**Background**
Microscopy societies, teaching collections and private microscopists want a working binocular compound microscope with the looks of about 1914. Surviving stands are worn, and few give a comfortable view for both eyes. The instrument is for transmitted light, on an ordinary bench.

**Goals**
- Three objectives on the stand, changed without refocusing from scratch. Lowest magnification at most 140 times, highest at least 850.
- Both eyes see the same image, for eyes 55 to 70 mm apart.
- Objectives lift at least 45 mm above focus. Fine focus moves at most 0.2 mm a turn, over at least 1.5 mm. Neither creeps.
- The slide moves at least 45 mm sideways and 30 mm fore and aft, and turns at least 180 degrees about the optical axis.
- Tube length adjusts by at least 25 mm; condenser height by at least 25 mm.
- The instrument tilts from upright to horizontal and holds at any angle. It should not topple on a 10 degree slope in any setting.

**Constraints**
- 300 a year. A premium product: quality of feel comes before cost.
- In focus, at most 470 mm high. Base within 120 x 200 mm. At most 6.5 kg.
- Accepts RMS objectives (20.32 x 0.706 mm thread) corrected for a 160 mm tube, 23.2 mm eyepieces, 36.8 mm condenser sleeves, 32 mm filter discs, slides of 76 x 26 x 1 mm and a mirror on a 5 mm pin. A round bench lamp 45 mm across must fit under the condenser.
- Dry indoor use. The stage meets immersion oil and is wiped with 70% ethanol.
- The maker is an instrument workshop with turning, milling, gear cutting, sheet work, soldering and painting. Foundries, moulders, platers, spring makers, optical houses and fastener dealers supply it.

# The design

**What the brief really loads**

The forces are small and the errors that matter are smaller. With an oil objective of NA 1.25 the depth of field is about half a micrometre, so play and creep govern the focusing. The one serious load is the tilt: laid horizontal with tube and drawtube right out, everything above the hinge pulls on it with an estimated 3.5 N m. The same position also threatens to topple the stand.

**Two eyes behind one objective**

A cube in the lower of two stacked spheres sends half the light sideways to one eyepiece. The rest rises to a prism in the upper sphere and goes to the other. I considered two prisms that slide apart. Going from 55 to 70 mm would lengthen each path by 7.5 mm and upset the focus. Here the upper sphere swivels on the lower one instead, with arms of 37.5 mm. The path stays constant, and the spacing reaches 2 x 37.5 = 75 mm.

Both paths run 37.5 mm outwards and 89.2 mm upwards. The upper one passes a cube and two prisms, the lower one a cube, one prism and a 15 mm glass rod, so each holds 45 mm of glass. The eyepiece tubes are 73 and 44 mm long, to end level.

**A head too long for a 160 mm tube**

From objective shoulder to eyepiece seat the light travels 232 + 37.5 mm, less about 15 mm for the glass: some 254 mm. Shortening the tube by 94 mm would leave under 6 mm between nosepiece and head for both body tube and drawtube. A diverging relay lens of -300 mm does the job instead. It takes an image 121 mm beyond it to 1/(1/121 - 1/300) = 203 mm, a factor of 1.7. With 7 times eyepieces, the 16 mm objective gives 10 x 1.7 x 7 = 119 times and the 2 mm one about 80 x 1.7 x 7 = 950.

**Focus without play**

A 15-tooth pinion of module 0.4 lifts the tube 2π x 3 = 18.8 mm a turn. The tube weighs about 15 N, which turns the pinion with 45 N mm. Wave washers, set by an end screw in the right knob, are to give at least 90 N mm of drag.

For fine focus, a screw that lifts the slide directly would need a 0.2 mm pitch, with threads about 0.12 mm deep under the whole tube. I use a 0.5 mm screw with a cone that rises 0.4 mm per millimetre and a lever of 10 to 9 mm: 0.5 x 0.4 x 0.9 = 0.18 mm a turn. One degree of knob is then half a micrometre. Both slides are 60 degree dovetails with bronze gibs.

**Three objectives that return to centre**

The nosepiece turns on a stud inclined 22 degrees. A wave washer drives a split bronze cone into the carrier, and the cone closes on the stud, so there is no running play. A bronze leaf drops into notches 120 degrees apart with about 7 N, an estimate. All three lens sets focus 33.2 mm from the shoulder.

**A stage that turns and travels**

The disc turns with a cone in a steel ring, which two screws and a spring plunger centre on the optical axis. On the disc, a rack moves the plate fore and aft, and a lead screw moves the slide holder sideways. Nickel silver fingers hold the slide, since they need no coating. Slide holder, guide and knobs are brass under 0.005 mm of nickel, since ethanol would lift a lacquer; it costs the stage some of its gold. Their running faces are cut back by as much, or the nickel would take 0.01 of the 0.04 mm play in the bores of the lead screw. Threads and knob bores are stopped off in the bath. The condenser racks up and down a bar below, with a swing-out filter tray under it.

**A hinge that must not drop the stand**

A lever nut squeezes the fork on two phenolic washers with 2,300 N. At a mean radius of 5.8 mm that holds 2 x 0.3 x 2,300 x 5.8 = 8 N m. Easing an M6 nut by 45 degrees backs it off only 0.125 mm, and in a plain rigid fork that could release the clamp altogether. Three conical washers keep 1,500 N on it, and a pin stops the lever there. That holds 5 N m, still above 3.5 while the friction stays over 0.2.

The horseshoe foot leaves a 53 mm gap for the lamp. Its heel runs out in a spur with a crosspiece 40 mm wide, which carries the stand when laid back.

Laid flat with tube and drawtube right out, the stand has its centre of gravity, by my estimate, 61 mm behind the hinge and 97 mm above the bench. With a spur 20 mm shorter and no crosspiece it would tip at 7 degrees, over the line from hip to spur tip, and a falling stand can hurt someone. This spur ends 100 mm behind the hinge, so straight back the stand bears atan((100 - 61)/97) = 22 degrees. Sideways, the line from hip to crosspiece passes 30 mm from the centre of gravity, or 26 with head and filter tray swung to that side: atan(26/97) = 15 degrees. The worst tilt is about 60 degrees, where these become 31 and 127 mm: atan(31/127) = 14 degrees.

**Brass low, aluminium high**

Foot, pillar, limb and stage bracket are sand cast in brass: 300 a year does not repay a metal die, and in foot and pillar the weight helps. The castings need draft, round inside corners and stock on the seats. Slides, plates and bars are milled from brass, with dovetails open at an end so that the cutter runs through. Tubes, knobs and most rings are turned, racks milled, pinions hobbed with room for run-out, lids and scales cut from sheet.

Body tube, spheres and prism boxes are aluminium. In brass the body tube alone, some 20 cm³, would add 0.12 kg near the top. Pinions, fine screw and lead screw are steel, against wear.

Lenses, prisms, lens sets, iris, wave washers, dowel pins and standard screws are bought.

**Order of assembly**

1. Screw the pillar to the foot.
2. Build the substage, screw the bracket on it, line it up and pin it.
3. Build the stage, seat and centre it.
4. Fit lever, fine screw, slide, gib and spring to the limb. Screw and pin the limb to the bracket, then hang the stand in the fork.
5. Fit the coarse pinion, run in the tube with its nosepiece, set gib and drag.
6. Add objectives, drawtube and head. Shift the eyepiece lids until both images coincide.

**Check against the brief**

- Magnification: met, about 119 to 950 times. Common focus: met, 33.2 mm for all three.
- Eye spacing 55 to 70 mm: met, from under 35 to 75. Same image for both eyes: to be tested at collimation.
- Lift above focus: met, 56 mm. Fine focus: met, 0.18 mm a turn, 0.19 at one end of the lever's swing, over 1.8 mm. Creep: to be tested.
- Slide travel: met, 52 and 37 mm.
- Turning by 180 degrees: met only with plate and slide holder near home, where the stage turns 289. Racked fully back, the plate's corners would strike the limb, as would the holder's ends when run right out sideways. Unless the buyer agrees to that, the limb must stand further back.
- Tube length: met, 33 mm. Condenser: met, 33 mm.
- Tilt 0 to 90 degrees: met by stops at both ends; holding to be tested.
- 10 degree slope: met by estimate, 14 degrees in the worst setting.
- Height in focus: met, 400 mm, or 425 with the drawtube out. Base: met, 101 x 195 mm. Mass: met, 5.6 kg.
- Interfaces: met for RMS threads, eyepieces (23.3 mm bore), filters (32.4 mm seat) and slides (fingers close on 75 to 76.2 mm). The condenser and mirror bores are drawn at just 36.8 and 5 mm and still need a plus tolerance.
- Lamp: met, 45 mm in a 53 mm gap, with 49 mm of height under the lowest condenser setting.
- Oil and ethanol: not yet shown for the whole stage. Slide holder, guide and knobs are nickel plated, and rails, rack and nut run bare, but plate, disc and pinion block are painted. That paint must be specified and tried in both liquids, and the plain steel screws made stainless. Elsewhere the brass is lacquered and must be kept clear of ethanol.
- Cost: not costed.

Some further weak spots stay open. There is no dioptre adjustment, so one eye tube must get a focusing sleeve. Full sideways travel takes 49 turns, which the buyer has yet to judge. At the coarse stop the front of the oil objective is 74.5 - 31.5 - 33 = 10 mm above the stage seat, level with the top of a 1 mm slide, so the stop does not protect the cover glass, and fine focus can go 0.9 mm lower. The oil objective needs a sprung front before release.

design.py (build123d, millimetres) builds the pieces and their assembly, and ends with product, the parts list, where each made piece names the folder of its shop programs. Its other words: bodies: what moves as one, the first standing still; joins: how the copies of a body hold; joints: a tree, each at 0 in the pose drawn; stops: copies that meet at the end of a range; couples: gears, screws, belts and cables; followers: pushed along until they touch; springs: their two ends; order: each copy with the way it comes from, and how far; show: about six seconds of the product at work; tube: a soft hose that may be pinched shut; bends: pressed aside as the other moves; yearly: how many are made in a year; spec: the ratings, loads, sizes and flows of such a product; turn: leaves its place by turning; tolerances: datums, sizes and fits that matter, by piece. Part 1 of 3:

FILE: design.py
"""Binocular compound microscope on a tilting handle stand, with a round mechanical stage."""
from math import acos, asin, cos, degrees, pi, radians, sin, sqrt, tan

from build123d import *


# The z axis is the optical axis. Heights of the stand count from the seat of the stage, STAGE_Z above the bench.
STAGE_Z = 119
PLAY, SLACK = 0.04, 0.15  # running fits, over any plating; seats of what is set before its screws are tightened
FLANK = tan(radians(30))  # 60 degree dovetails
FILM = 0.002  # grease in the focusing slides, once their gibs are set
PITCH = {1.6: 0.35, 2: 0.4, 2.5: 0.45, 3: 0.5, 4: 0.7, 5: 0.8, 6: 1}
CLEAR = {1.6: 1.8, 2: 2.3, 2.5: 2.8, 3: 3.4, 4: 4.5, 5: 5.5}
HEAD = {1.6: (3, 1), 2: (3.8, 1.3), 2.5: (4.5, 1.6), 3: (5.5, 2), 4: (7, 2.6), 5: (8.5, 3.3)}  # DIN 84
SPOT = {1.6: 3.3, 2: 4.1, 2.5: 5, 3: 6, 4: 7.5, 5: 9.5}  # counterbores
FINE = 0.5  # pitch of the instrument threads
RMS, RMS_PITCH, RMS_L = 20.32, 0.706, 4.5  # RMS objective thread
WAVE_GAP, WAVE_FREE = 0.6, 0.9  # fitted and free height of a wave washer
RELIEF, LEAD_IN = 1.1, 0.3  # width of a thread's relief; chamfer on a spigot
TICK = 0.2  # depth of engraved ticks
CLIP_T, CLIP_GROOVE = 0.6, 0.7  # DIN 6799
GLASS = 1.517

# Coil springs: wire, outside, active coils, free length, fitted length
FINE_SPRING = (0.6, 4, 16, 27, 20)  # 15 N
PLUNGER_SPRING = (0.6, 3.3, 8, 11, 8.8)  # 18 N

# Foot and pillar
FOOT_W, FOOT_H, TOE_Y, HIP_Y, WAIST_Y = 101, 19.5, -45, 48, 66
HEEL_W, HEEL_Y = 31, 99
SPUR_W, SPUR_Y, SPUR_H, SPUR_BAR_W, SPUR_BAR_L = 12, 150, 4, 40, 10  # the heel runs out in a spur with a crosspiece, which carries the stand when it is laid back
GAP_W, GAP_Y, FOOT_EDGE, SCALLOP_R, PAD_L, PAD_H = 53, 7, 2, 32, 12, 1
PILLAR_W, PILLAR_Y, PILLAR_T, PLINTH_H, CHEEK_W, FORK_W, WAIST_T = 67, 42, 15, 10.5, 45, 20, 10
BRACKET_T = 7.5
HINGE_Y, HINGE_Z, HINGE_D, HINGE_THREAD, HINGE_L = PILLAR_Y + PILLAR_T / 2, -BRACKET_T - PILLAR_T / 2, 7, 6, 63
PILLAR_H = STAGE_Z - BRACKET_T - FOOT_H
PILLAR_SCREWS, PILLAR_GRIP = [(x, HINGE_Y - 1.5) for x in (-17, 17)], 11.5
SHIM_T, CONE_WASHER_H, CONE_WASHERS, THRUST_T, HINGE_LOCK_X = 0.5, 1.875, 3, 1.6, -16
THRUST_X = CHEEK_W / 2 + CONE_WASHERS * CONE_WASHER_H
CLAMP_L, CLAMP_HUB_L, CLAMP_T, CLAMP_ANGLE, CLAMP_THROW = 55, 14, 5, 15, 45
CLAMP_PIN_D, CLAMP_PIN_L, CLAMP_PIN_R, CLAMP_PIN_SUNK, CLAMP_TAIL_W = 4, 20, 13, 9, 6
CLAMP_TAIL = -CLAMP_ANGLE - CLAMP_THROW - degrees(asin((CLAMP_PIN_D + CLAMP_TAIL_W) / 2 / CLAMP_PIN_R))

# Stage bracket and substage
BRACKET_R, BRACKET_FLAT, BRACKET_BORE, TONGUE_W, TONGUE_Y, BRACKET_GRIP = 57.5, 52, 94, 42, 93, 4
LUG_W, LUG_Y, LUG_Z = FORK_W - 2 * SHIM_T, 68, -23
LUG_SCREWS = [(x, 60) for x in (-4.5, 4.5)]
DOWEL_D, DOWEL_L = 2.5, 10  # substage and limb are lined up on the optical axis, then pinned to the bracket
LUG_DOWELS, LIMB_DOWELS = [(x, 65.5) for x in (-6.8, 6.8)], [(x, 77) for x in (-8.5, 8.5)]
BAR_W, BAR_Y, BAR_T, BAR_VEE, BAR_END, BAR_VEE_END = 12, 43, 8, 3.5, -93, -30
MODULE, TEETH, JOURNAL, BUSH_D, BUSH_L = 0.4, 15, 5, 7, 4.5
PINION_R = MODULE * TEETH / 2
SUB_RACK_W, SUB_RACK_T, SOCKET_W, SOCKET_H, SOCKET_D = 4.5, 3, 10, 10.5, 5
SUB_RACK_SCREWS, SUB_GAPS = (-77.5, -31.5), range(-26, 6)
SUB_PINION = (0, BAR_Y - SUB_RACK_T + MODULE - PINION_R, -41)
RIDER_W, RIDER_Y, RIDER_Z, RIDER_STEP, RIDER_TOP, CHANNEL_Y = 17, 28, -52.5, -26, -18.5, 38.4
RING_T, RING_R, SLEEVE_D, RING_BOSS = 8, 23, 36.8, 31  # condenser sleeve of 36.8
RING_SCREWS, RING_GRIP = [(x, 33.5) for x in (-4.3, 4.3)], 5
SWING_AT, SWING_Z, SWING_T, SWING_R, STUD_D = (-27, 22), -40, 6, 23.5, 5
TRAY_R, TRAY_SEAT, TRAY_T, TRAY_KNOB, TRAY_BOSS = 26, 36, 2.5, (30, -18), 2
STOP_D, STOP_SUNK = 32, 4.5
IRIS_THREAD, IRIS_H, IRIS_ANGLE, IRIS_SWEEP = 30, 5, -114, 40
CONDENSER_H, CONDENSER_LENS_Z, TOP_LENS_D, TOP_LENS_R, TOP_LENS_RIM = 24.1, 12, 10, 6, 2.4  # Abbe condenser, NA 1.2 in oil

# Stage
DISC_R, DISC_T, DISC_BORE, BOSS_H, BOSS_SLOPE, RIM_R, RIM_TICKS, RIM_INDEX = 55, 2.5, 40, 6.5, 15, 58.5, 72, 105
BOSS_THREAD, STAGE_CONE_R, CENTRING_R, PLUNGER_GROOVE = 78, 42.5, 46, 0.5
CENTRING_Z, CENTRING_ANGLES, TIP_R = -BRACKET_T / 2, (30, 150), 1.5
TIP_AT = CENTRING_R - (BOSS_H + CENTRING_Z) * tan(radians(BOSS_SLOPE)) + TIP_R / cos(radians(BOSS_SLOPE))
PLUNGER_D, PLUNGER_L, CAP_L = 4, 3.2, 6
CAP_FLOOR = TIP_AT + PLUNGER_L + PLUNGER_SPRING[4] - BRACKET_R
RAIL_X, RAIL_W, RAIL_H, SUNK, RAIL_SCREW_Y = 23, 12, 1.5, 1.5, 22
RAIL_FOOT = RAIL_W - 2 * RAIL_H * FLANK
PLATE_R, PLATE_Y, PLATE_TOP, PLATE_TAIL_W, PLATE_BACK, WING_X, WING_Z = 42.5, 4, 9, 76, 49, -38, 8.2
WINDOW_W, WINDOW_Y, VERNIER_Y = 19, (-26.5, 42), -6
PLATE_RANGE, PLATE_STOP, PLATE_STOP_SUNK = (-17.5, 19.5), (34, 5), 2.2  # the slide holder stops short of a focused objective
VAULT_W, VAULT_Z = 29, 7.5  # room for the condenser under the window
STAGE_MODULE, STAGE_TEETH, STAGE_FACE, STAGE_SHAFT, STAGE_GAPS = 0.3, 14, 6, 3.5, range(-22, 25)
STAGE_PINION, STAGE_PINION_R = (WING_X, -11, 5.6), STAGE_MODULE * STAGE_TEETH / 2
STAGE_RACK_X, STAGE_RACK_W, PINION_ROOM = -34.2, 3.5, 5.2
STAGE_RACK_Y = [STAGE_PINION[1] + k * pi * STAGE_MODULE for k in (STAGE_GAPS[0], STAGE_GAPS[-1])]
BLOCK_L, BLOCK_W, BLOCK_TOP, LOCK_AT = 11, 17, 8.1, (-51.3, -25.6)
LOCK_ARM, LOCK_Z, LOCK_TOP, LOCK_TIP, LOCK_PIN = 6, 3.5, 7.5, 0.8, 2
BLOCK_SCREWS, BLOCK_GRIP = [(STAGE_PINION[1] + y, STAGE_PINION[2]) for y in (-5.5, 5.5)], 8.8
SCALE_X, SCALE_T, SCALE_SCREWS = 46.5, 1, [(50.5, y) for y in (-14, 14)]
KNOB_SEAT_D, KNOB_SEAT_L, PLATE_KNOB_X, CROSS_KNOB_X, SUB_KNOB_X, STEM_D = 2.8, 7, -61.5, -62.5, 16, 3.2
CROSS_X, CROSS_Y, WALL_Y, WALL_T, WALL_H, LEDGE_T = (-56, 36), 21, 33, 2.5, 9, 2.6
STRIP_X, STRIP_PINS, STRIP_PIN_D, STRIP_PIN_L, CROSS_VERNIER_X = -30, (-28.3, 34.3), 1, 4, 7
SILL_Y, SILL_T = 24.3, 1.2  # the front of the ledge passes under the nose of an objective
GUIDE_X, GUIDE_H, GUIDE_END, LIP_T, LIP_Z, GUIDE_ROOM_Y = (-46, 30), 9, 3, 1.8, 6.5, 45
GUIDE_SCREWS = [(x, 47) for x in (-26, 8, 25)]
NUT_X, NUT_L, NUT_H, NUT_SCREWS, NUT_SCREW_Z = -16, 18, 7.7, (-7, 0, 7), 4.8
WALL_HOLES = ((1.2, -30), (1.2, -2), (3, 5))  # oil holes: diameter and place
LEAD_D, LEAD_PITCH, LEAD_Y, LEAD_Z = 4.76, 1.058, 41, 3.85  # 3/16 x 24 Whitworth
SLIDE_L, SLIDE_X, FINGER_T, FINGER_SCREW = 76.2, -5.5, 1.1, (35.5, 26.5)  # slide 76 x 26
FINGER_SLOT, FINGER_THREAD_L, FINGER_STEP = (-0.3, 1.3), 3.6, SILL_T + 0.1  # the right finger closes on slides of 75 to 76.2

# Limb and fine focus
LIMB_W, LIMB_Y, LIMB_TOP, COLUMN_Y, COLUMN_BACK, LIMB_CHIN, LIMB_SOLE = 24, 47, 125.5, 72, 90.5, 36.5, 6
HANDLE_Y, HANDLE_Z, HANDLE_BACK, HANDLE_ROUND = (55.5, 77.5), (62, 113), 87, 3
LIMB_SCREWS = [(-16.5, 79), (16.5, 79), (0, 85)]
VEE_W, VEE_T, LID_T, LID_SCREWS = 12, 5, 1.5, [(x, 55.2) for x in (-7, 7)]
FINE_AT, FINE_D, FINE_BORE, FINE_TRAVEL, FINE_SLOPE = (0, 69, 48.5), 6, 12, 2.5, 0.4
FLANGE_D, FLANGE_T, FLANGE_SCREW_R = 20, 2, 8
FINE_KNOB_X, FINE_SEAT_D, FINE_SEAT_L = LIMB_W / 2 + FLANGE_T + FINE_TRAVEL, 5, 12
LEVER_AT, LEVER_D, LEVER_ROOM, LEVER_NOSE, NOSE_D, PIN_D = (0, 59, 42.5), 3, 8, 9, 4, 2
SLIDE_W, SLIDE_Y, SLIDE_Z = 25, 35, (35, 124)
SPRING_Y, SPRING_L = 49, FINE_SPRING[4]
ANVIL_AT, ANVIL_D, ANVIL_L = (0, 49.6, LEVER_AT[2] + NOSE_D / 2), 3, 6
GIB_SEAT, GIB_ROOM = 2.1, 0.15  # a gib lies along the right flank of each focusing slide, and hangs by its seats on three wear screws
FINE_GIB_T, FINE_GIB_Z, FINE_GIB_SCREWS = 1.8, (47, 125), [(8.5, 49.1, z) for z in (51, 86, 121)]

# Coarse focus and body tube
COARSE_AT, COARSE_SEAT_D, COARSE_SEAT_L, DISH_R, DISH_BALL = (0, 42.5, 115.5), 4, 12, 13, 8
COARSE_KNOB_X, DISC_FACE, COARSE_KNOB_L = SLIDE_W / 2 + WAVE_GAP, 20, 28
TENSION_SEAT_L, TENSION_FLOOR, TENSION_FLAT, TENSION_LOCK_Z = 14, 25, 2, 3.5
COARSE_GIB_T, COARSE_GIB_Z, COARSE_GIB_SCREWS = 2, (54, 124), [(8.6, 36.8, z) for z in (65, 93, 121)]
WAY_W, WAY_T, WAY_Z, RACK_W, RACK_SUNK = 12, 3, (52, 179), 6, 1.5
RACK_BACK, RACK_TIP = SLIDE_Y + WAY_T - RACK_SUNK, COARSE_AT[1] - PINION_R + MODULE
DOWN, UP = 31.5, 25  # coarse travel; the specimen is in focus 31 down
RACK_SCREWS, COARSE_GAPS = (84, SLIDE_Z[1] + DOWN + HEAD[2.5][0] / 2), range(-28, 29)
RACK_SCREW_SUNK = 2.3
TUBE_D, TUBE_BORE, TUBE_Z, TUBE_L, TUBE_SEAT, TUBE_FLAT, BEAD_D, BEAD_T = 49.5, 46, 100.7, 80, 46.5, 24.25, 52, 2.2
TUBE_SCREWS, TUBE_SCREW_Y = (5, TUBE_L - 9), 34.3
DRAW_D, DRAW_L, DRAW_TOP, DRAW_FLANGE, DRAW_FLANGE_T, DRAW_MOUTH, DRAW_TICKS = 32, 56, 198.2, 39.5, 2.5, 17, range(8, 38)
TOP_STEP, TOP_SPIGOT, FELT_Z, FELT_H, FELT_D = 3.4, 3, -4, 5, 35
RELAY_D, RELAY_Z, RELAY_F = 32, 3, -300  # carries the image of a 160 mm tube on to the eyepieces at 1.7 x

# Nosepiece: its faces are spheres about APEX, where the axes of the three objectives meet
APEX, NOSE_TILT, COVER_IN, CARRIER_IN, SHOULDER, CARRIER_END = 128.5, 22, 44, 46, 54, 55
LOBE_R, WAIST_D, NECK_SEAT, NECK_TOP = 12, 12, 18, TUBE_Z - BEAD_T - APEX
LOCK_RING_D, LOCK_RING_T, NECK_COLLAR = 30, 2.4, (NECK_TOP - 7, NECK_TOP - 3.2)
STUD_CONE_R, STUD_CONE_H, STUD_CONE_GAP, STUD_CONE_Z = 4.4, 2, 1.5, -CARRIER_END - 0.2
STUD_END = STUD_CONE_Z - WAVE_GAP
NOTCH, CLICK_Y, CLICK_Z, CLICK_SCREWS = 0.75, 13, sum(NECK_COLLAR) / 2, (-2.2, 2.2)
LEAF_W, LEAF_T, LEAF_TOP, CURL_R, CURL_Y, CURL_ANGLE, CURL_RELIEF = 14, 0.4, 2.2, 0.8, (-18, -14), 270, 2
CELL_D, CELL_NOSE, CELL_TOP, RETAINER_D, RETAINER_T = 10, 3.5, 0.5, 12, 3.5
# Length from the shoulder, and front opening. All three focus 33.2 from the shoulder: 6.7, 0.5 and 0.2 before their fronts
LOW_POWER, HIGH_POWER, IMMERSION = (26.5, 8), (32.7, 4), (33, 3.5)

# Prism head
HEAD_ANGLE, UPPER_ANGLE, SHOE_THREAD, SHOE_TOP = 155, 25, 20, 4.5
BALL_R, BALL_Z, STEP, ARM, NECK_D, ARM_SEAT = 19.25, 217.3, 29, 37.5, 28, 17
SEAM = 0.8
BALL_FLAT, BALL_SIDE = (STEP - SEAM) / 2, sqrt(BALL_R**2 - (NECK_D / 2) ** 2)
PRISM, BEAM_D, ROOM_D, CAP_THREAD, CAP_THREAD_L, THROAT = 15, 14, 21.5, 22, 4.5, 18
ARM_SPIGOT, ARM_SPIGOT_L = ARM_SEAT + 0.06, BALL_SIDE - PRISM / 2  # its end squares the glass in the sphere
ARM_PIN_Y, ARM_PIN_L, ARM_PIN_SUNK = 11.3, 10, 3.5  # a dowel holds each eyepiece tube upright
SWIVEL_D, SWIVEL_THREAD, SWIVEL_BORE, SWIVEL_ROOM, SWIVEL_FOOT, SWIVEL_SHOULDER, SWIVEL_TIP = 16, 14, 11.5, 19, -3.8, 4.3, 7.2
BOX_L, BOX_W, BOX_TOP, BOX_SCREWS, LID_SHIFT = 33, 29, 14.7, (27, 23), 0.3
EYE_TUBE_D, EYE_BORE, EYE_TOP, COLLAR_H, EYE_THREAD = 25, 23.3, 306.5, 4, 17  # eyepieces of 23.2
LONG_TUBE = EYE_TOP - BALL_Z - BOX_TOP - LID_T
SHORT_TUBE = LONG_TUBE - STEP
EYEPIECE_L, EYE_FLANGE_T, FIELD_F, EYE_F = 40, 2, 54, 27  # Huygens, 7 x
FIELD_STOP_D, FIELD_STOP_Z = 13, 1.8 - EYE_F  # in the focus of the eye lens

X, Y, Z = Vector(1, 0, 0), Vector(0, 1, 0), Vector(0, 0, 1)
CUT = Mode.SUBTRACT


def frame(at, along, x_dir=None):
    return Plane(origin=at, x_dir=x_dir, z_dir=along).location


def polar(r, angle, z=0):
    return Vector(r * cos(radians(angle)), r * sin(radians(angle)), z)


def outline(*corners):
    """A polygon; a third number rounds that corner."""
    with BuildSketch() as sketch:
        Polygon(*[c[:2] for c in corners], align=None)
        for u, v, radius in (c for c in corners if len(c) == 3):
            fillet(sketch.vertices().sort_by_distance((u, v, 0))[0], radius)
    return sketch.sketch


def mirrored(*corners):
    return outline(*corners, *[(-c[0], *c[1:]) for c in reversed(corners)])


def turned(*corners, mode=Mode.ADD):
    """Revolves corners (r, z) about the z axis."""
    revolve(Plane.XZ * outline(*corners), Axis.Z, mode=mode)


def run(section, axis, start, end, mode=Mode.ADD):
    """Extrudes a section in (y, z), (x, z) or (x, y) along X, Y or Z."""
    plane = Plane.YZ if axis is X else Plane.XZ if axis is Y else Plane.XY
    extrude(Pos(axis * start) * (plane * section), end - start, dir=axis, mode=mode)


def block(xs, ys, zs, mode=Mode.ADD):
    with Locations((xs[0], ys[0], zs[0])):
        Box(xs[1] - xs[0], ys[1] - ys[0], zs[1] - zs[0], align=Align.MIN, mode=mode)


def span(width, middle=0):
    return middle - width / 2, middle + width / 2


def rod(d, at, along, length, mode=Mode.ADD):
    with Locations(frame(at, along)):
        Cylinder(d / 2, length, align=(Align.CENTER, Align.CENTER, Align.MIN), mode=mode)


def hole(d, at, along, depth):
    rod(d, at, along, depth, CUT)


def tapped(d, at, along, depth, pitch=None):
    """A blind thread, with its core hole three pitches deeper."""
    pitch = pitch or PITCH[d]
    hole(d, at, along, depth)
    hole(d - pitch, at, along, depth + 3 * pitch)


def sunk(d, at, along, through, depth):
    """Clearance hole and counterbore for a cheese head screw."""
    hole(CLEAR[d], at, along, through)
    hole(SPOT[d], at, along, depth)


def threaded(d, pitch, tip, shoulder):
    """Corners of a male thread from its chamfered tip to the relief at its shoulder."""
    way, core = (1 if shoulder > tip else -1), d / 2 - 0.7 * pitch
    relief = shoulder - way * RELIEF
    return [(core, tip), (d / 2, tip + way * 0.7 * pitch), (d / 2, relief), (core, relief), (core, shoulder)]


def lead_in(r, end, way):
    """Corners of the chamfer on a spigot that points up (1) or down (-1), from its end face to its side."""
    return [(r - LEAD_IN, end), (r, end - way * LEAD_IN)]


def bead(r, top, bottom, below):
    """Corners of a round bead, on the way down a profile that goes on at radius below."""
    edge = 0.45 * (top - bottom)
    return [(r, top, edge), (r, bottom, edge), (below, bottom)]


def dovetail(width, root, depth, play=0, gib=0):
    """A section that is width across at y = root and widens for depth, with room for a gib on its right."""
    near, far = width / 2 + play, width / 2 + play + abs(depth) * FLANK
    return outline((near + gib, root), (far + gib, root + depth), (-far, root + depth), (-near, root))


def involute(module, teeth):
    pitch_r = module * teeth / 2
    base, tip, root = pitch_r * cos(radians(20)), pitch_r + module, pitch_r - 1.25 * module
    roll = lambda r: tan(acos(base / r)) - acos(base / r)
    half = lambda r: degrees((pi / 2 - 0.1) / teeth + roll(pitch_r) - roll(max(r, base)))
    with BuildSketch() as sketch:
        with BuildLine():
            for a in (360 * k / teeth for k in range(teeth)):
                for side in (-1, 1):
                    Line(*(polar(r, a + side * half(r)) for r in (root, base)))
                    ThreePointArc(*(polar(r, a + side * half(r)) for r in (base, (base + tip) / 2, tip)))
                CenterArc((0, 0), tip, a - half(tip), 2 * half(tip))
                CenterArc((0, 0), root, a + half(root), 360 / teeth - 2 * half(root))
        make_face()
    return sketch.sketch


def rack_gaps(module, gaps, pitch_line, along, up):
    """Tooth spaces; number 0 lies at the point pitch_line."""
    half = lambda h: pi * module / 4 + h * tan(radians(20))
    gap = mirrored((half(-1.25 * module), -1.25 * module), (half(1.1 * module), 1.1 * module))
    plane = Plane(origin=pitch_line, x_dir=along, z_dir=along.cross(up))
    extrude([(plane * Pos(k * pi * module, 0) * gap).face() for k in gaps], RACK_W, both=True, mode=CUT)


def ticks(lines):
    """Engraves a vee along each (start, end)."""
    vee = outline((0, -TICK), (2 * TICK, TICK), (-2 * TICK, TICK))
    grooves = []
    for start, end in ((Vector(a), Vector(b)) for a, b in lines):
        across = Z.cross(end - start)
        grooves.append(Solid.extrude((Plane(origin=start, x_dir=across, z_dir=across.cross(Z)) * vee).face(), end - start))
    add(grooves, mode=CUT)


def slot(width, top, depth):
    block((-10, 10), span(width), (top - depth, top + 1), CUT)


# Foot, pillar and hinge

def make_foot():
    with BuildPart() as foot:
        with BuildSketch():
            add(mirrored((FOOT_W / 2, TOE_Y), (FOOT_W / 2, HIP_Y), (33, WAIST_Y - 4, 40), (HEEL_W / 2, WAIST_Y, 6.5), (HEEL_W / 2, HEEL_Y),
                         (SPUR_W / 2, SPUR_Y - SPUR_BAR_L, 5), (SPUR_BAR_W / 2, SPUR_Y - SPUR_BAR_L), (SPUR_BAR_W / 2, SPUR_Y - 3), (SPUR_BAR_W / 2 - 3, SPUR_Y)))
            with Locations((0, GAP_Y - 50)):
                SlotCenterToCenter(100, GAP_W, rotation=90, mode=CUT)
        extrude(amount=FOOT_H)
        chamfer(foot.edges().group_by(Axis.Z)[-1], FOOT_EDGE)
        turned((0, FOOT_H), (SCALLOP_R, FOOT_H), (SCALLOP_R - 8, FOOT_H - 8), (0, FOOT_H - 8), mode=CUT)
        run(outline((HEEL_Y - FOOT_EDGE, FOOT_H), (SPUR_Y, FOOT_H), (SPUR_Y, SPUR_H)), X, *span(FOOT_W), CUT)
        for relief in ((TOE_Y + PAD_L, HIP_Y - PAD_L), (HIP_Y + PAD_L / 2, SPUR_Y - PAD_L)):  # pads under toes, hips and spur
            block(span(FOOT_W), relief, (0, PAD_H), CUT)
        for x, y in PILLAR_SCREWS:
            sunk(5, (x, y, 0), Z, FOOT_H, FOOT_H - PILLAR_GRIP)
    return foot.part


def make_pillar():
    cove = (PILLAR_W - CHEEK_W) / 2
    with BuildPart() as pillar:
        with BuildSketch(Plane.XZ.offset(-PILLAR_Y)):
            Rectangle(PILLAR_W, PLINTH_H + cove, align=(Align.CENTER, Align.MIN))
            Rectangle(CHEEK_W, PILLAR_H, align=(Align.CENTER, Align.MIN))
            with Locations(*[(x, PLINTH_H + cove) for x in span(PILLAR_W)]):
                Circle(cove, mode=CUT)
            with Locations((0, 4 + PILLAR_H / 2 + FORK_W / 2)):
                SlotCenterToCenter(PILLAR_H, FORK_W, rotation=90, mode=CUT)
        extrude(amount=-PILLAR_T)
        back, waist = PILLAR_Y + PILLAR_T, PILLAR_Y + WAIST_T
        side = outline((PILLAR_Y, 0), (back, 0), (back, 22), (waist, 34, 10), (waist, 66, 10), (back, 76),
                       (back, PILLAR_H, PILLAR_T / 2), (PILLAR_Y, PILLAR_H))  # top and back stop the tilt
        run(side, X, *span(PILLAR_W), Mode.INTERSECT)
        hole(HINGE_D, (-CHEEK_W / 2, HINGE_Y, PILLAR_H - PILLAR_T / 2), X, CHEEK_W)
        hole(3, (HINGE_LOCK_X, back, PILLAR_H - PILLAR_T / 2), -Y, PILLAR_T / 2)
        hole(CLAMP_PIN_D - 0.02, (CHEEK_W / 2, HINGE_Y, PILLAR_H - PILLAR_T / 2 - CLAMP_PIN_R), -X, CHEEK_W / 2)
        for x, y in PILLAR_SCREWS:
            tapped(5, (x, y, 0), Z, 10)
    return pillar.part


def make_hinge_bolt():
    r, shoulder, tip = (HINGE_D - PLAY) / 2, 1.5 - CHEEK_W, -HINGE_L
    with BuildPart() as bolt:
        turned((0, tip), *threaded(HINGE_THREAD, PITCH[HINGE_THREAD], tip, shoulder), *lead_in(r, shoulder, -1), (r, 0), (6, 0), (6, 2.5), (5.5, 3), (0, 3))
        slot(1.2, 3, 1.5)
    return bolt.part


def make_tilt_lever():
    """The nut of the hinge bolt. Down, it clamps the fork with 2,300 N, which holds 8 N m against 3.5 N m of weight.
    Eased, its tail meets a pin while the conical washers still press with 1,500 N, which holds 5 N m."""
    with BuildPart() as lever:
        for level, to, width in ((CLAMP_HUB_L - CLAMP_T, (CLAMP_L, 0), 8), (0, polar(CLAMP_PIN_R, CLAMP_TAIL), CLAMP_TAIL_W)):
            with BuildSketch(Plane.XY.offset(level)) as plan:
                Circle(6.5)
                arm(to, width)
                blend(plan, 6.5, 2.1)
            extrude(amount=CLAMP_T)
        rod(13, (0, 0, 0), Z, CLAMP_HUB_L)
        hole(HINGE_THREAD, (0, 0, 0), Z, CLAMP_HUB_L)
    return lever.part


def make_ring(outside, inside, thickness):
    with BuildPart() as ring:
        rod(outside, (0, 0, 0), Z, thickness)
        hole(inside, (0, 0, 0), Z, thickness)
    return ring.part


def make_friction_washer():
    """Runs dry, with a friction of 0.3."""
    return make_ring(PILLAR_T, HINGE_D + 0.3, SHIM_T)


# Stage bracket and substage

INDEX_LINE = [[polar(RIM_R + r, RIM_INDEX) for r in (0, 4)]]


def make_stage_bracket():
    with BuildPart() as bracket:
        with BuildSketch() as plan:
            Circle(BRACKET_R)
            Rectangle(2 * BRACKET_FLAT, 2 * BRACKET_R, mode=Mode.INTERSECT)
            Rectangle(TONGUE_W, TONGUE_Y, align=(Align.CENTER, Align.MIN))
            fillet(plan.vertices().filter_by_position(Axis.Y, 40, BRACKET_R), 10)
            Circle(BRACKET_BORE / 2, mode=CUT)
        extrude(amount=-BRACKET_T)
        for x, y in LUG_SCREWS:
            sunk(4, (x, y, 0), -Z, BRACKET_T, BRACKET_T - BRACKET_GRIP)
        for x, y in LIMB_SCREWS:
            sunk(4, (x, y, -BRACKET_T), Z, BRACKET_T, BRACKET_T - BRACKET_GRIP)
        for at in LUG_DOWELS + LIMB_DOWELS:
            hole(DOWEL_D - 0.02, (*at, 0), -Z, BRACKET_T)
        ticks(INDEX_LINE)
        for angle in CENTRING_ANGLES:
            hole(4, polar(BRACKET_R, angle, CENTRING_Z), polar(-1, angle), 12)
        hole(PLUNGER_D, (0, -BRACKET_R, CENTRING_Z), Y, 12)
        hole(5, (0, -BRACKET_R, CENTRING_Z), Y, CAP_L + 0.5)
    return bracket.part


def make_substage_bar():
    stem = BAR_W / 2 - BAR_VEE * FLANK
    with BuildPart() as bar:
        run(mirrored((stem, BAR_END), (stem, LUG_Z, 2.1), (LUG_W / 2, LUG_Z), (LUG_W / 2, -BRACKET_T)), Y, BAR_Y, LUG_Y)
        block(span(LUG_W), (BAR_Y + BAR_T, LUG_Y), (BAR_END, LUG_Z), CUT)
        run(dovetail(2 * stem, BAR_Y + BAR_VEE, -BAR_VEE), Z, BAR_END, BAR_VEE_END)
        hole(HINGE_D, (-LUG_W / 2, HINGE_Y, HINGE_Z), X, LUG_W)
        hole(SOCKET_D, (0, BAR_Y, BAR_END + SOCKET_H / 2), Y, BAR_T)
        for z in SUB_RACK_SCREWS:
            hole(2, (0, BAR_Y, z), Y, BAR_T)
        for x, y in LUG_SCREWS:
            tapped(4, (x, y, -BRACKET_T), -Z, 7.5)
        for at in LUG_DOWELS:
            hole(DOWEL_D, (*at, -BRACKET_T), -Z, DOWEL_L / 2 + 1)
    return bar.part


SUB_PITCH_LINE = Vector(SUB_PINION) + Y * PINION_R


def make_substage_rack():
    """Its square end is the lower stop, and an empty socket for the pin of a mirror; without one, a lamp stands in the gap of the foot."""
    front, shoulder = BAR_Y - SUB_RACK_T, BAR_END + SOCKET_H
    with BuildPart() as rack:
        run(mirrored((SOCKET_W / 2, BAR_END), (SOCKET_W / 2, shoulder), (SUB_RACK_W / 2, shoulder, 1.3), (SUB_RACK_W / 2, -28)), Y, front, BAR_Y)
        rack_gaps(MODULE, SUB_GAPS, SUB_PITCH_LINE, Z, -Y)
        hole(SOCKET_D, (0, front, BAR_END + SOCKET_H / 2), Y, SUB_RACK_T)
        for z in SUB_RACK_SCREWS:
            hole(CLEAR[2], (0, front, z), Y, SUB_RACK_T)
    return rack.part


def make_substage_rider():
    with BuildPart() as rider:
        block(span(RIDER_W), (RIDER_Y, BAR_Y - PLAY), (RIDER_Z, RIDER_TOP))
        block(span(RIDER_W), (CHANNEL_Y, BAR_Y - PLAY), (RIDER_TOP, RIDER_TOP + 2))  # squares the condenser ring
        block(span(RIDER_W), (RIDER_Y, BAR_Y + BAR_VEE - PLAY), (RIDER_Z, RIDER_STEP))
        run(dovetail(BAR_W - 2 * BAR_VEE * FLANK, BAR_Y + BAR_VEE, -BAR_VEE - PLAY, PLAY), Z, RIDER_Z, RIDER_TOP, CUT)
        run(mirrored((6.2, RIDER_STEP - 3, 2.1), (6.2, RIDER_TOP)), Y, BAR_Y - PLAY, LUG_Y, CUT)  # the jaws' outer corners are the upper stop
        block(span(7.2), (CHANNEL_Y, BAR_Y), (RIDER_Z, 0), CUT)
        hole(BUSH_D, Vector(SUB_PINION) - X * RIDER_W / 2, X, RIDER_W)
        hole(4.5, (0, RIDER_Y, SUB_RACK_SCREWS[1]), Y, BAR_Y - RIDER_Y)  # way in for the upper rack screw
        for x, y in RING_SCREWS:
            tapped(3, (x, y, RIDER_TOP), -Z, 6)
    return rider.part


def clip_groove(r, wall, way, groove_d):
    """Corners of the groove for an E-clip; its load is borne by the wall above (1) or below (-1) it."""
    low, high = sorted((wall, wall - way * CLIP_GROOVE))
    return [(r, low), (groove_d / 2, low), (groove_d / 2, high), (r, high)]


def knob_seat(r, shoulder, way, d=KNOB_SEAT_D, length=KNOB_SEAT_L):
    """Corners of the knurled end on which a knob is pressed."""
    seat, end = d / 2 + 0.01, shoulder + way * length
    return [(r, shoulder), (seat, shoulder), (seat, end - way * 0.5), (seat - 0.2, end), (0, end)][::way]


def make_substage_pinion():
    r, left = (JOURNAL - PLAY) / 2, -RIDER_W / 2 - WAVE_GAP - CLIP_T
    with BuildPart() as pinion:
        turned((0, left - 1), (r, left - 1), *clip_groove(r, left, -1, 3.2), *clip_groove(r, RIDER_W / 2 + CLIP_T, 1, 3.2), *knob_seat(r, SUB_KNOB_X, 1))
        run(involute(MODULE, TEETH), Z, *span(6))
    return pinion.part


def make_pinion_bush():
    r = (BUSH_D - PLAY) / 2  # bonded, since the wall behind it is too thin for a press fit
    with BuildPart() as bush:
        turned((JOURNAL / 2, 0), (r, 0), (r, BUSH_L - 0.4), (r - 0.15, BUSH_L), (JOURNAL / 2, BUSH_L))
    return bush.part


def arm(to, width):
    """A sketch of an arm with a round end, from the axis to a point."""
    SlotCenterPoint(Vector(to) / 2, to, width)


def blend(sketch, r, radius):
    """Rounds the corners in which arms leave a ring of radius r."""
    fillet([v for v in sketch.vertices() if abs(Vector(v.X, v.Y).length - r) < 1e-4 and abs(v.Y) > 1e-4], radius)


def make_condenser_ring():
    with BuildPart() as ring:
        with BuildSketch() as plan:
            Circle(RING_R)
            Rectangle(RIDER_W, CHANNEL_Y, align=(Align.CENTER, Align.MIN))
            Rectangle(RING_BOSS, 9, align=(Align.MIN, Align.CENTER))
            arm(SWING_AT, 10)
            blend(plan, RING_R, 3.2)
            Circle(SLEEVE_D / 2, mode=CUT)
        extrude(amount=RING_T)
        for x, y in RING_SCREWS:
            sunk(3, (x, y, RING_T), -Z, RING_T, RING_T - RING_GRIP)
        hole(4, (*SWING_AT, 0), Z, RING_T)
        hole(4, (RING_BOSS, 0, RING_T / 2), -X, 14)
    return ring.part


def make_condenser():
    r, top, seat, rim = (SLEEVE_D - PLAY) / 2, CONDENSER_H, CONDENSER_H - TOP_LENS_RIM, CONDENSER_LENS_Z + 2
    with BuildPart() as mount:
        turned((IRIS_THREAD / 2, -1.5), (21, -1.5), (21, 0), (r, 0), (r, 11.5), (7.3, top - 2.1), (5.9, top - 1.1), (5.9, top),
               (TOP_LENS_D / 2, top), (TOP_LENS_D / 2, seat), (TOP_LENS_R + 0.2, seat), (13.2, rim), (14, rim), (14, 2.5), (IRIS_THREAD / 2, 2.5))
    return mount.part


def make_top_lens():
    with BuildPart() as lens:
        Sphere(TOP_LENS_R)
        split(bisect_by=Plane.XY, keep=Keep.BOTTOM)
        rod(TOP_LENS_D - 0.06, (0, 0, 0), Z, TOP_LENS_RIM)
    return lens.part


def make_iris():  # its leaves are left out
    with BuildPart() as iris:
        turned((7, -IRIS_H), (21, -IRIS_H), (21, 0), (IRIS_THREAD / 2, 0), (IRIS_THREAD / 2, 2.5), (13, 2.5), (13, -4), (7, -4))
        turned((15.95, -3.55), (18.05, -3.55), (18.05, -1.45), (15.95, -1.45), mode=CUT)
        with BuildSketch(Plane.XY.offset(-3.55)):
            Polygon(*[polar(r, a) + polar(1, a + 90 * k) for r, a, k in
                      ((17, -IRIS_SWEEP, -1), (30, -IRIS_SWEEP, -1), (30, IRIS_SWEEP, 1), (17, IRIS_SWEEP, 1))], align=None)
            Circle(17.5, mode=CUT)
        extrude(amount=2.1, mode=CUT)
    return iris.part


def make_iris_lever():
    with BuildPart() as lever:
        turned((16, -3.5), (18, -3.5), (18, -1.5), (16, -1.5))
        block((17, 25), span(2), (-3.2, -1.8))
        with Locations((26, 0, -2.5)):
            Sphere(2)
    return lever.part


def make_swing_post():
    r, length = (STUD_D - PLAY) / 2, RIDER_TOP - SWING_Z + WAVE_GAP
    seat = -length + WAVE_GAP + SWING_T
    with BuildPart() as post:
        turned((0, 7), *threaded(4, PITCH[4], 7, 0), (4, 0), (4, seat), (r, seat), *lead_in(r, -length, -1)[::-1], (0, -length))
        tapped(3, (0, 0, -length), Z, 6)
    return post.part


def make_pivot_screw():
    with BuildPart() as screw:
        turned((0, -5), *threaded(3, PITCH[3], -5, 0), (4.75, 0), (4.75, 2.2), (4.35, 2.6), (0, 2.6))
        slot(0.8, 2.6, 1.2)
    return screw.part


def make_diaphragm_carrier():
    with BuildPart() as carrier:
        with BuildSketch() as plan:
            Circle(SWING_R)
            arm(SWING_AT, 12)
            Rectangle(6, RIDER_Y, align=(Align.CENTER, Align.MIN))  # stop against the rider
            blend(plan, SWING_R, 3.2)
            Circle(TRAY_SEAT / 2, mode=CUT)
        extrude(amount=SWING_T)
        hole(STUD_D, (*SWING_AT, 0), Z, SWING_T)
    return carrier.part


def make_stop_tray():
    """Takes a stop or a filter of 32 mm."""
    with BuildPart() as tray:
        with BuildSketch() as plan:
            Circle(TRAY_R)
            arm(TRAY_KNOB, 8)
            blend(plan, TRAY_R, 10)
        extrude(amount=TRAY_T)
        rod(TRAY_SEAT - 0.1, (0, 0, 0), -Z, 4)
        hole(44, (0, 0, TRAY_T), -Z, 1.3)
        hole(STOP_D + 0.4, (0, 0, TRAY_T), -Z, STOP_SUNK)
        hole(29, (0, 0, TRAY_T), -Z, TRAY_T + 4)
        rod(6, (*TRAY_KNOB, 0), -Z, TRAY_BOSS)
        hole(3, (*TRAY_KNOB, TRAY_T), -Z, TRAY_T + TRAY_BOSS)
    return tray.part


def make_aperture_stop():
    return make_ring(STOP_D, 14, 0.5)


def make_tray_knob():
    with BuildPart() as knob:
        turned((0, -TRAY_T - TRAY_BOSS), *threaded(3, PITCH[3], -TRAY_T - TRAY_BOSS, 0), (2.5, 0), (2.5, 2.7), (2.2, 3), (0, 3))
    return knob.part


# Stage

def round_tip(length, d):
    """A ball-ended nose at z = 0 on a shank of d."""
    Sphere(TIP_R)
    turned((0, 0), (TIP_R, 0), (TIP_R, 0.8), (d / 2, 0.8 + d / 2 - TIP_R), (d / 2, length), (0, length))


def make_centring_screw():
    with BuildPart() as screw:
        round_tip(14, 4)
        turned((0, 13), (2, 13), (4, 13.5), (4, 14.5), (2, 15), (2, 17), (3.7, 17), (4, 17.3), (4, 19.2), (3.7, 19.5), (0, 19.5))
    return screw.part


def make_plunger():
    with BuildPart() as plunger:
        round_tip(PLUNGER_L + PLUNGER_GROOVE, PLUNGER_D - PLAY)
        rod(1.8, (0, 0, PLUNGER_L + PLUNGER_GROOVE), Z, 11.5)
    return plunger.part


def make_plunger_cap():
    with BuildPart() as cap:
        turned((1.75, CAP_FLOOR), (1.75, -CAP_L), *threaded(5, 0.35, -CAP_L, 0), (3.5, 0), (3.5, 2.2), (3.2, 2.5), (1, 2.5), (1, CAP_FLOOR))
        for x in (-2.1, 2.1):  # for a pin spanner
            hole(1, (x, 0, 2.5), -Z, 1)
    return cap.part


def make_stage_disc():
    floor = DISC_T - SUNK
    with BuildPart() as disc:
        turned((DISC_BORE / 2, -BOSS_H), *threaded(BOSS_THREAD, FINE, -BOSS_H, 0), (DISC_R, 0), (DISC_R, DISC_T), (DISC_BORE / 2, DISC_T))
        for side in (-1, 1):
            block(span(RAIL_FOOT + SLACK, side * RAIL_X), span(2 * DISC_R), (floor, DISC_T), CUT)
            for end in (-1, 1):
                tapped(2, (side * RAIL_X, end * RAIL_SCREW_Y, floor), -Z, 4.3)
        with BuildSketch(Plane.XY.offset(floor)):
            SlotCenterPoint((STAGE_RACK_X, sum(STAGE_RACK_Y) / 2), (STAGE_RACK_X, STAGE_RACK_Y[1]), STAGE_RACK_W + SLACK)
        extrude(amount=SUNK, mode=CUT)
        for at in SCALE_SCREWS:
            hole(1.6, (*at, 0), Z, DISC_T)
        hole(2.5, (*PLATE_STOP, DISC_T), -Z, DISC_T + BOSS_H)
        hole(SPOT[2.5], (*PLATE_STOP, -BOSS_H), Z, PLATE_STOP_SUNK)
    return disc.part


def flank(r, *levels):
    """Corners on a cone under the stage that has radius r at its foot."""
    return [(r - (BOSS_H + z) * tan(radians(BOSS_SLOPE)), z) for z in levels]


def make_stage_cone():
    with BuildPart() as cone:
        turned((BOSS_THREAD / 2, -BOSS_H), *flank(STAGE_CONE_R, -BOSS_H, 0), (BOSS_THREAD / 2, 0))
        for x in span(BOSS_THREAD + 3.2):  # for a pin spanner
            hole(1.5, (x, 0, -BOSS_H), Z, 1.5)
    return cone.part


def make_centring_ring():
    """The stage cone turns in it. Centring screws and plunger press it down on the cone, and the plunger keeps it from turning."""
    levels = (0.2 - BOSS_H, -0.4)
    with BuildPart() as ring:
        turned(*flank(CENTRING_R, *levels), *flank(STAGE_CONE_R, *levels[::-1]))
        with Locations(Pos(0, PLUNGER_GROOVE - TIP_AT, CENTRING_Z) * Rot(-BOSS_SLOPE, 0, 0)):
            Cylinder(TIP_R, 2 * BOSS_H, mode=CUT)
    return ring.part


RIM_LAND, RIM_EDGE = DISC_R + 0.4, 0.8
RIM_LINES = [[polar(RIM_LAND + (RIM_R - RIM_LAND) * f, 360 * k / RIM_TICKS, DISC_T + (RIM_EDGE - DISC_T) * f) for f in (0.2, 1.1)] for k in range(RIM_TICKS)]


def make_stage_rim():
    with BuildPart() as rim:
        turned((DISC_R + 0.03, 0.1), (RIM_R, 0.1), (RIM_R, RIM_EDGE), (RIM_LAND, DISC_T), (DISC_R + 0.03, DISC_T))
        ticks(RIM_LINES)
        with BuildSketch():
            SlotCenterPoint(Vector(LOCK_AT) * 1.05, LOCK_AT, LOCK_PIN + 0.2)
        extrude(amount=DISC_T, mode=CUT)
    return rim.part


def make_rail():
    with BuildPart() as rail:
        run(mirrored((RAIL_FOOT / 2, 0), (RAIL_FOOT / 2, SUNK), (RAIL_W / 2, SUNK + RAIL_H)), Y, *span(2 * DISC_R))
        rod(2 * DISC_R - 0.4, (-RAIL_X, 0, 0), Z, SUNK + RAIL_H, Mode.INTERSECT)
        for y in (-RAIL_SCREW_Y, RAIL_SCREW_Y):
            sunk(2, (0, y, SUNK + RAIL_H), -Z, SUNK + RAIL_H, RAIL_H)
    return rail.part


VERNIER_TOP = DISC_T + SCALE_T + 0.2
VERNIER_LINES = [((SCALE_X - 2, VERNIER_Y + 0.9 * k, VERNIER_TOP), (SCALE_X, VERNIER_Y + 0.9 * k, VERNIER_TOP)) for k in range(0, 11, 2)]


def make_stage_plate():
    under, grooves, (front, back), nose = DISC_T + PLAY, DISC_T + RAIL_H + PLAY, span(LOCK_ARM, LOCK_AT[1]), LOCK_AT[0] - LOCK_ARM / 2
    window = (0, sum(WINDOW_Y) / 2), (0, WINDOW_Y[1] - WINDOW_W / 2)
    with BuildPart() as plate:
        with BuildSketch(Plane.XY.offset(under)):
            with Locations((0, PLATE_Y)):
                Circle(PLATE_R)
            Rectangle(PLATE_TAIL_W, PLATE_BACK, align=(Align.CENTER, Align.MIN))
        extrude(amount=PLATE_TOP - under)
        run(outline((-60, back), (WING_X, back), (WING_X, 0, 1.6), (-60, 0)), Z, 0, WING_Z, CUT)  # seat of the pinion block
        run(outline((0, front), (0, 0), (WING_X, 0), (WING_X, back, 1.6), (nose, back, 2.9), (nose, front, 2.9)), Z, under, LOCK_TOP)
        block((-60, WING_X - 2), (front, back), (0, LOCK_Z), CUT)
        block((PLATE_R - 4, SCALE_X - 0.3), (VERNIER_Y - 1.5, VERNIER_Y + 10.5), (under, VERNIER_TOP))
        ticks(VERNIER_LINES)
        for width, level in ((WINDOW_W, PLATE_TOP), (VAULT_W, VAULT_Z)):
            with BuildSketch():
                SlotCenterPoint(*window, width)
            extrude(amount=level, mode=CUT)
        with BuildSketch(Plane.XY.offset(PLATE_TOP)):
            SlotCenterPoint((0, 0), (0, -15), 32)
        extrude(amount=-0.3, mode=CUT)
        for x in (-RAIL_X, RAIL_X):  # only the outer flanks guide
            run(Pos(x - 0.1 * x / RAIL_X, 0) * dovetail(RAIL_FOOT + 0.2, DISC_T, RAIL_H + PLAY, PLAY), Y, *span(100), CUT)
        block(span(STAGE_RACK_W + 0.7, STAGE_RACK_X), span(100), (0, grooves), CUT)
        with BuildSketch():  # groove for the stop screw
            SlotCenterPoint(Vector(PLATE_STOP) - Y * sum(PLATE_RANGE) / 2, Vector(PLATE_STOP) - Y * (PLATE_RANGE[0] + 0.25), 3)
        extrude(amount=grooves, mode=CUT)
        hole(PINION_ROOM, STAGE_PINION, X, STAGE_FACE + 0.5)
        for at in BLOCK_SCREWS:
            tapped(1.6, (WING_X, *at), X, 3.9)
        hole(3, (*LOCK_AT, 0), Z, PLATE_TOP)
        for at in GUIDE_SCREWS:
            hole(2, (*at, 0), Z, PLATE_TOP)
    return plate.part


STAGE_PITCH_LINE = Vector(STAGE_RACK_X, STAGE_PINION[1], STAGE_PINION[2] - STAGE_PINION_R)


def make_stage_rack():
    with BuildPart() as rack:
        block(span(STAGE_RACK_W, STAGE_RACK_X), STAGE_RACK_Y, (DISC_T - SUNK, STAGE_PITCH_LINE.Z + STAGE_MODULE))
        rack_gaps(STAGE_MODULE, STAGE_GAPS, STAGE_PITCH_LINE, Y, Z)
    return rack.part


def make_stage_pinion():
    r = (STAGE_SHAFT - PLAY) / 2
    with BuildPart() as pinion:
        turned((0, 0), (r, 0), *clip_groove(r, BLOCK_L + WAVE_GAP + CLIP_T, 1, 2.3), (r, BLOCK_L + 3.5), (STEM_D / 2, BLOCK_L + 4.5),
               *knob_seat(STEM_D / 2, STAGE_PINION[0] - PLATE_KNOB_X, 1))
        run(involute(STAGE_MODULE, STAGE_TEETH), Z, -STAGE_FACE, 0)
    return pinion.part


def make_pinion_block():
    """It travels with the plate, so that its knob keeps its distance from the cross slide."""
    left = WING_X - BLOCK_L
    with BuildPart() as bearing:
        block((left, WING_X), span(BLOCK_W, STAGE_PINION[1]), (DISC_T + 0.3, BLOCK_TOP))
        hole(STAGE_SHAFT, STAGE_PINION, -X, BLOCK_L)
        for at in BLOCK_SCREWS:
            sunk(1.6, (left, *at), X, BLOCK_L, BLOCK_L - BLOCK_GRIP)
    return bearing.part


def make_index_screw():
    """Its pin stands in a notch of the rim and holds the plate in its home position."""
    tip, foot = LOCK_TIP - LOCK_TOP, LOCK_Z - LOCK_TOP
    with BuildPart() as lock:
        turned((0, tip), (LOCK_PIN / 2, tip), (LOCK_PIN / 2, foot), *threaded(3, PITCH[3], foot, 0), (2.1, 0), (2.1, 3.5), (2.8, 3.5), (2.8, 4.5), (2.4, 4.5), (2.4, 6), (0, 6))
    return lock.part


def make_stage_knob():
    with BuildPart() as knob:
        turned((0, 0), (2.7, 0), (3.5, 0.8), (3.5, 8), (5.75, 8), (6.25, 8.5), (6.25, 20), (5.75, 20.5), (0, 20.5))
        hole(KNOB_SEAT_D, (0, 0, 0), Z, KNOB_SEAT_L + 1.5)
    return knob.part


SCALE_LINES = [((SCALE_X - 0.3, y, SCALE_T), (SCALE_X + (2.2 if y % 5 == 0 else 1.4), y, SCALE_T)) for y in range(-24, 25)]


def make_stage_scale():
    with BuildPart() as scale_plate:
        with BuildSketch():
            Circle(DISC_R - 0.2)
            with Locations((SCALE_X, 0)):
                Rectangle(10, 52, align=(Align.MIN, Align.CENTER), mode=Mode.INTERSECT)
        extrude(amount=SCALE_T)
        ticks(SCALE_LINES)
        for at in SCALE_SCREWS:
            hole(CLEAR[1.6], (*at, 0), Z, SCALE_T)
    return scale_plate.part


ROOM_X = (GUIDE_X[0] + GUIDE_END, GUIDE_X[1] - GUIDE_END)

CROSS_RANGE = (ROOM_X[0] + NUT_L / 2 - NUT_X, ROOM_X[1] - NUT_L / 2 - NUT_X)
GUIDE_LINES = [[(CROSS_VERNIER_X + 0.9 * k, WALL_Y + y, GUIDE_H) for y in (-0.2, 3)] for k in range(11)]
STRIP_LINES = [((x, WALL_Y - (2.2 if x % 5 == 0 else 1.4), SCALE_T), (x, WALL_Y + 0.3, SCALE_T)) for x in range(-27, 34)]


def make_cross_guide():
    """A cover, open below, in which the nut runs behind a lip."""
    (left, right), lip = ROOM_X, WALL_Y + LIP_T
    with BuildPart() as guide:
        block(GUIDE_X, (WALL_Y + PLAY, PLATE_BACK), (0, GUIDE_H))
        run(outline((left, lip, 2.1), (right, lip, 2.1), (right, GUIDE_ROOM_Y, 2.1), (left, GUIDE_ROOM_Y, 2.1)), Z, 0, NUT_H + PLAY, CUT)
        block(ROOM_X, (WALL_Y, lip + 3), (0, LIP_Z), CUT)
        hole(5, (GUIDE_X[0], LEAD_Y, LEAD_Z), X, GUIDE_END + 2)
        hole(3, (GUIDE_X[1], LEAD_Y, LEAD_Z), -X, GUIDE_END + 2)
        for at in GUIDE_SCREWS:
            hole(CLEAR[2], (*at, 0), Z, GUIDE_H)
        ticks(GUIDE_LINES)
    return guide.part


def make_cross_nut():
    (left, right), lip, back = span(NUT_L), WALL_Y + LIP_T + PLAY, GUIDE_ROOM_Y - PLAY
    with BuildPart() as nut:
        run(outline((left, lip, 2.3), (right, lip, 2.3), (right, back, 2.3), (left, back, 2.3)), Z, PLAY, NUT_H)
        block((left, right), (WALL_Y, lip + 3), (PLAY, LIP_Z - 0.1))
        hole(LEAD_D, (left, LEAD_Y, LEAD_Z), X, NUT_L)
        for x in NUT_SCREWS:
            tapped(2, (x, WALL_Y, NUT_SCREW_Z), Y, 3.4)
    return nut.part


LEAD_L = ROOM_X[1] - ROOM_X[0]


def make_lead_screw():
    """z = 0 is the shoulder that bears inside the far end of the guide."""
    r, journal = (3 - PLAY) / 2, 2.48
    with BuildPart() as screw:
        turned((0, -GUIDE_END - 2.2), (r, -GUIDE_END - 2.2), *clip_groove(r, -GUIDE_END - CLIP_T - WAVE_GAP, -1, 2.3), (r, 0), (1.9, 0), (LEAD_D / 2, 0.5),
               (LEAD_D / 2, LEAD_L - 6), (1.75, LEAD_L - 6), (1.75, LEAD_L), (journal, LEAD_L), (journal, LEAD_L + GUIDE_END),
               (STEM_D / 2, LEAD_L + GUIDE_END + 1), *knob_seat(STEM_D / 2, ROOM_X[1] - CROSS_KNOB_X, 1))
    return screw.part


FINGER_SCREWS = [(SLIDE_X + side * FINGER_SCREW[0], FINGER_SCREW[1]) for side in (-1, 1)]


def make_cross_slide():
    face = WALL_Y - WALL_T
    with BuildPart() as slide:
        run(outline((CROSS_Y, PLAY), (WALL_Y, PLAY), (WALL_Y, WALL_H), (face, WALL_H), (face, LEDGE_T),
                    (SILL_Y, LEDGE_T), (SILL_Y, SILL_T), (CROSS_Y, SILL_T)), X, *CROSS_X)
        for x in NUT_SCREWS:
            sunk(2, (NUT_X + x, face, NUT_SCREW_Z), Y, WALL_T, HEAD[2][1])
        for d, x in WALL_HOLES:
            hole(d, (x, face, NUT_SCREW_Z), Y, WALL_T)
        for x in STRIP_PINS:
            hole(STRIP_PIN_D + 0.05, (x, WALL_Y - WALL_T / 2, WALL_H), -Z, STRIP_PIN_L - SCALE_T + 0.3)
        for at in FINGER_SCREWS:
            hole(2.5, (*at, 0), Z, LEDGE_T)
    return slide.part


def make_cross_scale():
    with BuildPart() as strip:
        block((STRIP_X, CROSS_X[1]), (WALL_Y - WALL_T, WALL_Y), (0, SCALE_T))
        ticks(STRIP_LINES)
        for x in STRIP_PINS:
            hole(STRIP_PIN_D + 0.1, (x, WALL_Y - WALL_T / 2, 0), Z, SCALE_T)
    return strip.part


FINGER_LINES = [[(x, SILL_Y + y, LEDGE_T + FINGER_T) for y in (0.2, 2.5)] for x in range(19, 28)]


def make_finger(side):
    """x = 0 is the middle of the slide, z = 0 the top of the stage plate."""
    edge, back = SLIDE_L / 2, WALL_Y - WALL_T
    corners = [(13, SILL_Y + 0.5), (29, SILL_Y + 0.5, 5), (33.5, 23), (edge, 23, 1.6), (edge, 17), (edge + 0.6, 6, 60), (edge, -7, 0.9), (edge + 2.2, -7.4, 0.9),
               (edge + 4.2, 6, 60), (edge + 2.5, back), (13, back)]
    with BuildPart() as finger:
        run(outline(*[(side * c[0], *c[1:]) for c in corners]), Z, 0.1, LEDGE_T + FINGER_T)
        block(span(100), (CROSS_Y - 0.3, WALL_Y), (0, FINGER_STEP), CUT)
        block(span(100), (SILL_Y - 0.3, WALL_Y), (0, LEDGE_T), CUT)
        with BuildSketch(), Locations((side * FINGER_SCREW[0], FINGER_SCREW[1])):
            if side > 0:
                SlotCenterPoint((sum(FINGER_SLOT) / 2, 0), (FINGER_SLOT[1], 0), CLEAR[2.5])
            else:
                Circle(CLEAR[2.5] / 2)
        extrude(amount=5, mode=CUT)
        hole(2.5, (side * 16, 27.6, 0), Z, 5)
        if side > 0:
            ticks(FINGER_LINES)
    return finger.part


def make_left_finger():
    return make_finger(-1)


def make_right_finger():
    return make_finger(1)


def make_finger_post():
    with BuildPart() as post:
        turned((0, -FINGER_THREAD_L), *threaded(2.5, PITCH[2.5], -FINGER_THREAD_L, 0), (2.1, 0), (2.1, 5.2), (1.8, 5.5), (0, 5.5))
        slot(0.5, 5.5, 0.8)
    return post.part


def make_finger_screw():
    with BuildPart() as screw:
        turned((0, -FINGER_THREAD_L), *threaded(2.5, PITCH[2.5], -FINGER_THREAD_L, 0), (2.1, 0), (2.1, 4), (3.5, 4), (3.8, 4.3), (3.8, 5.7), (3.5, 6), (0, 6))
    return screw.part


# Limb and fine focus

FLANGE_SCREWS = [(FINE_AT[1] + y, FINE_AT[2]) for y in (-FLANGE_SCREW_R, FLANGE_SCREW_R)]
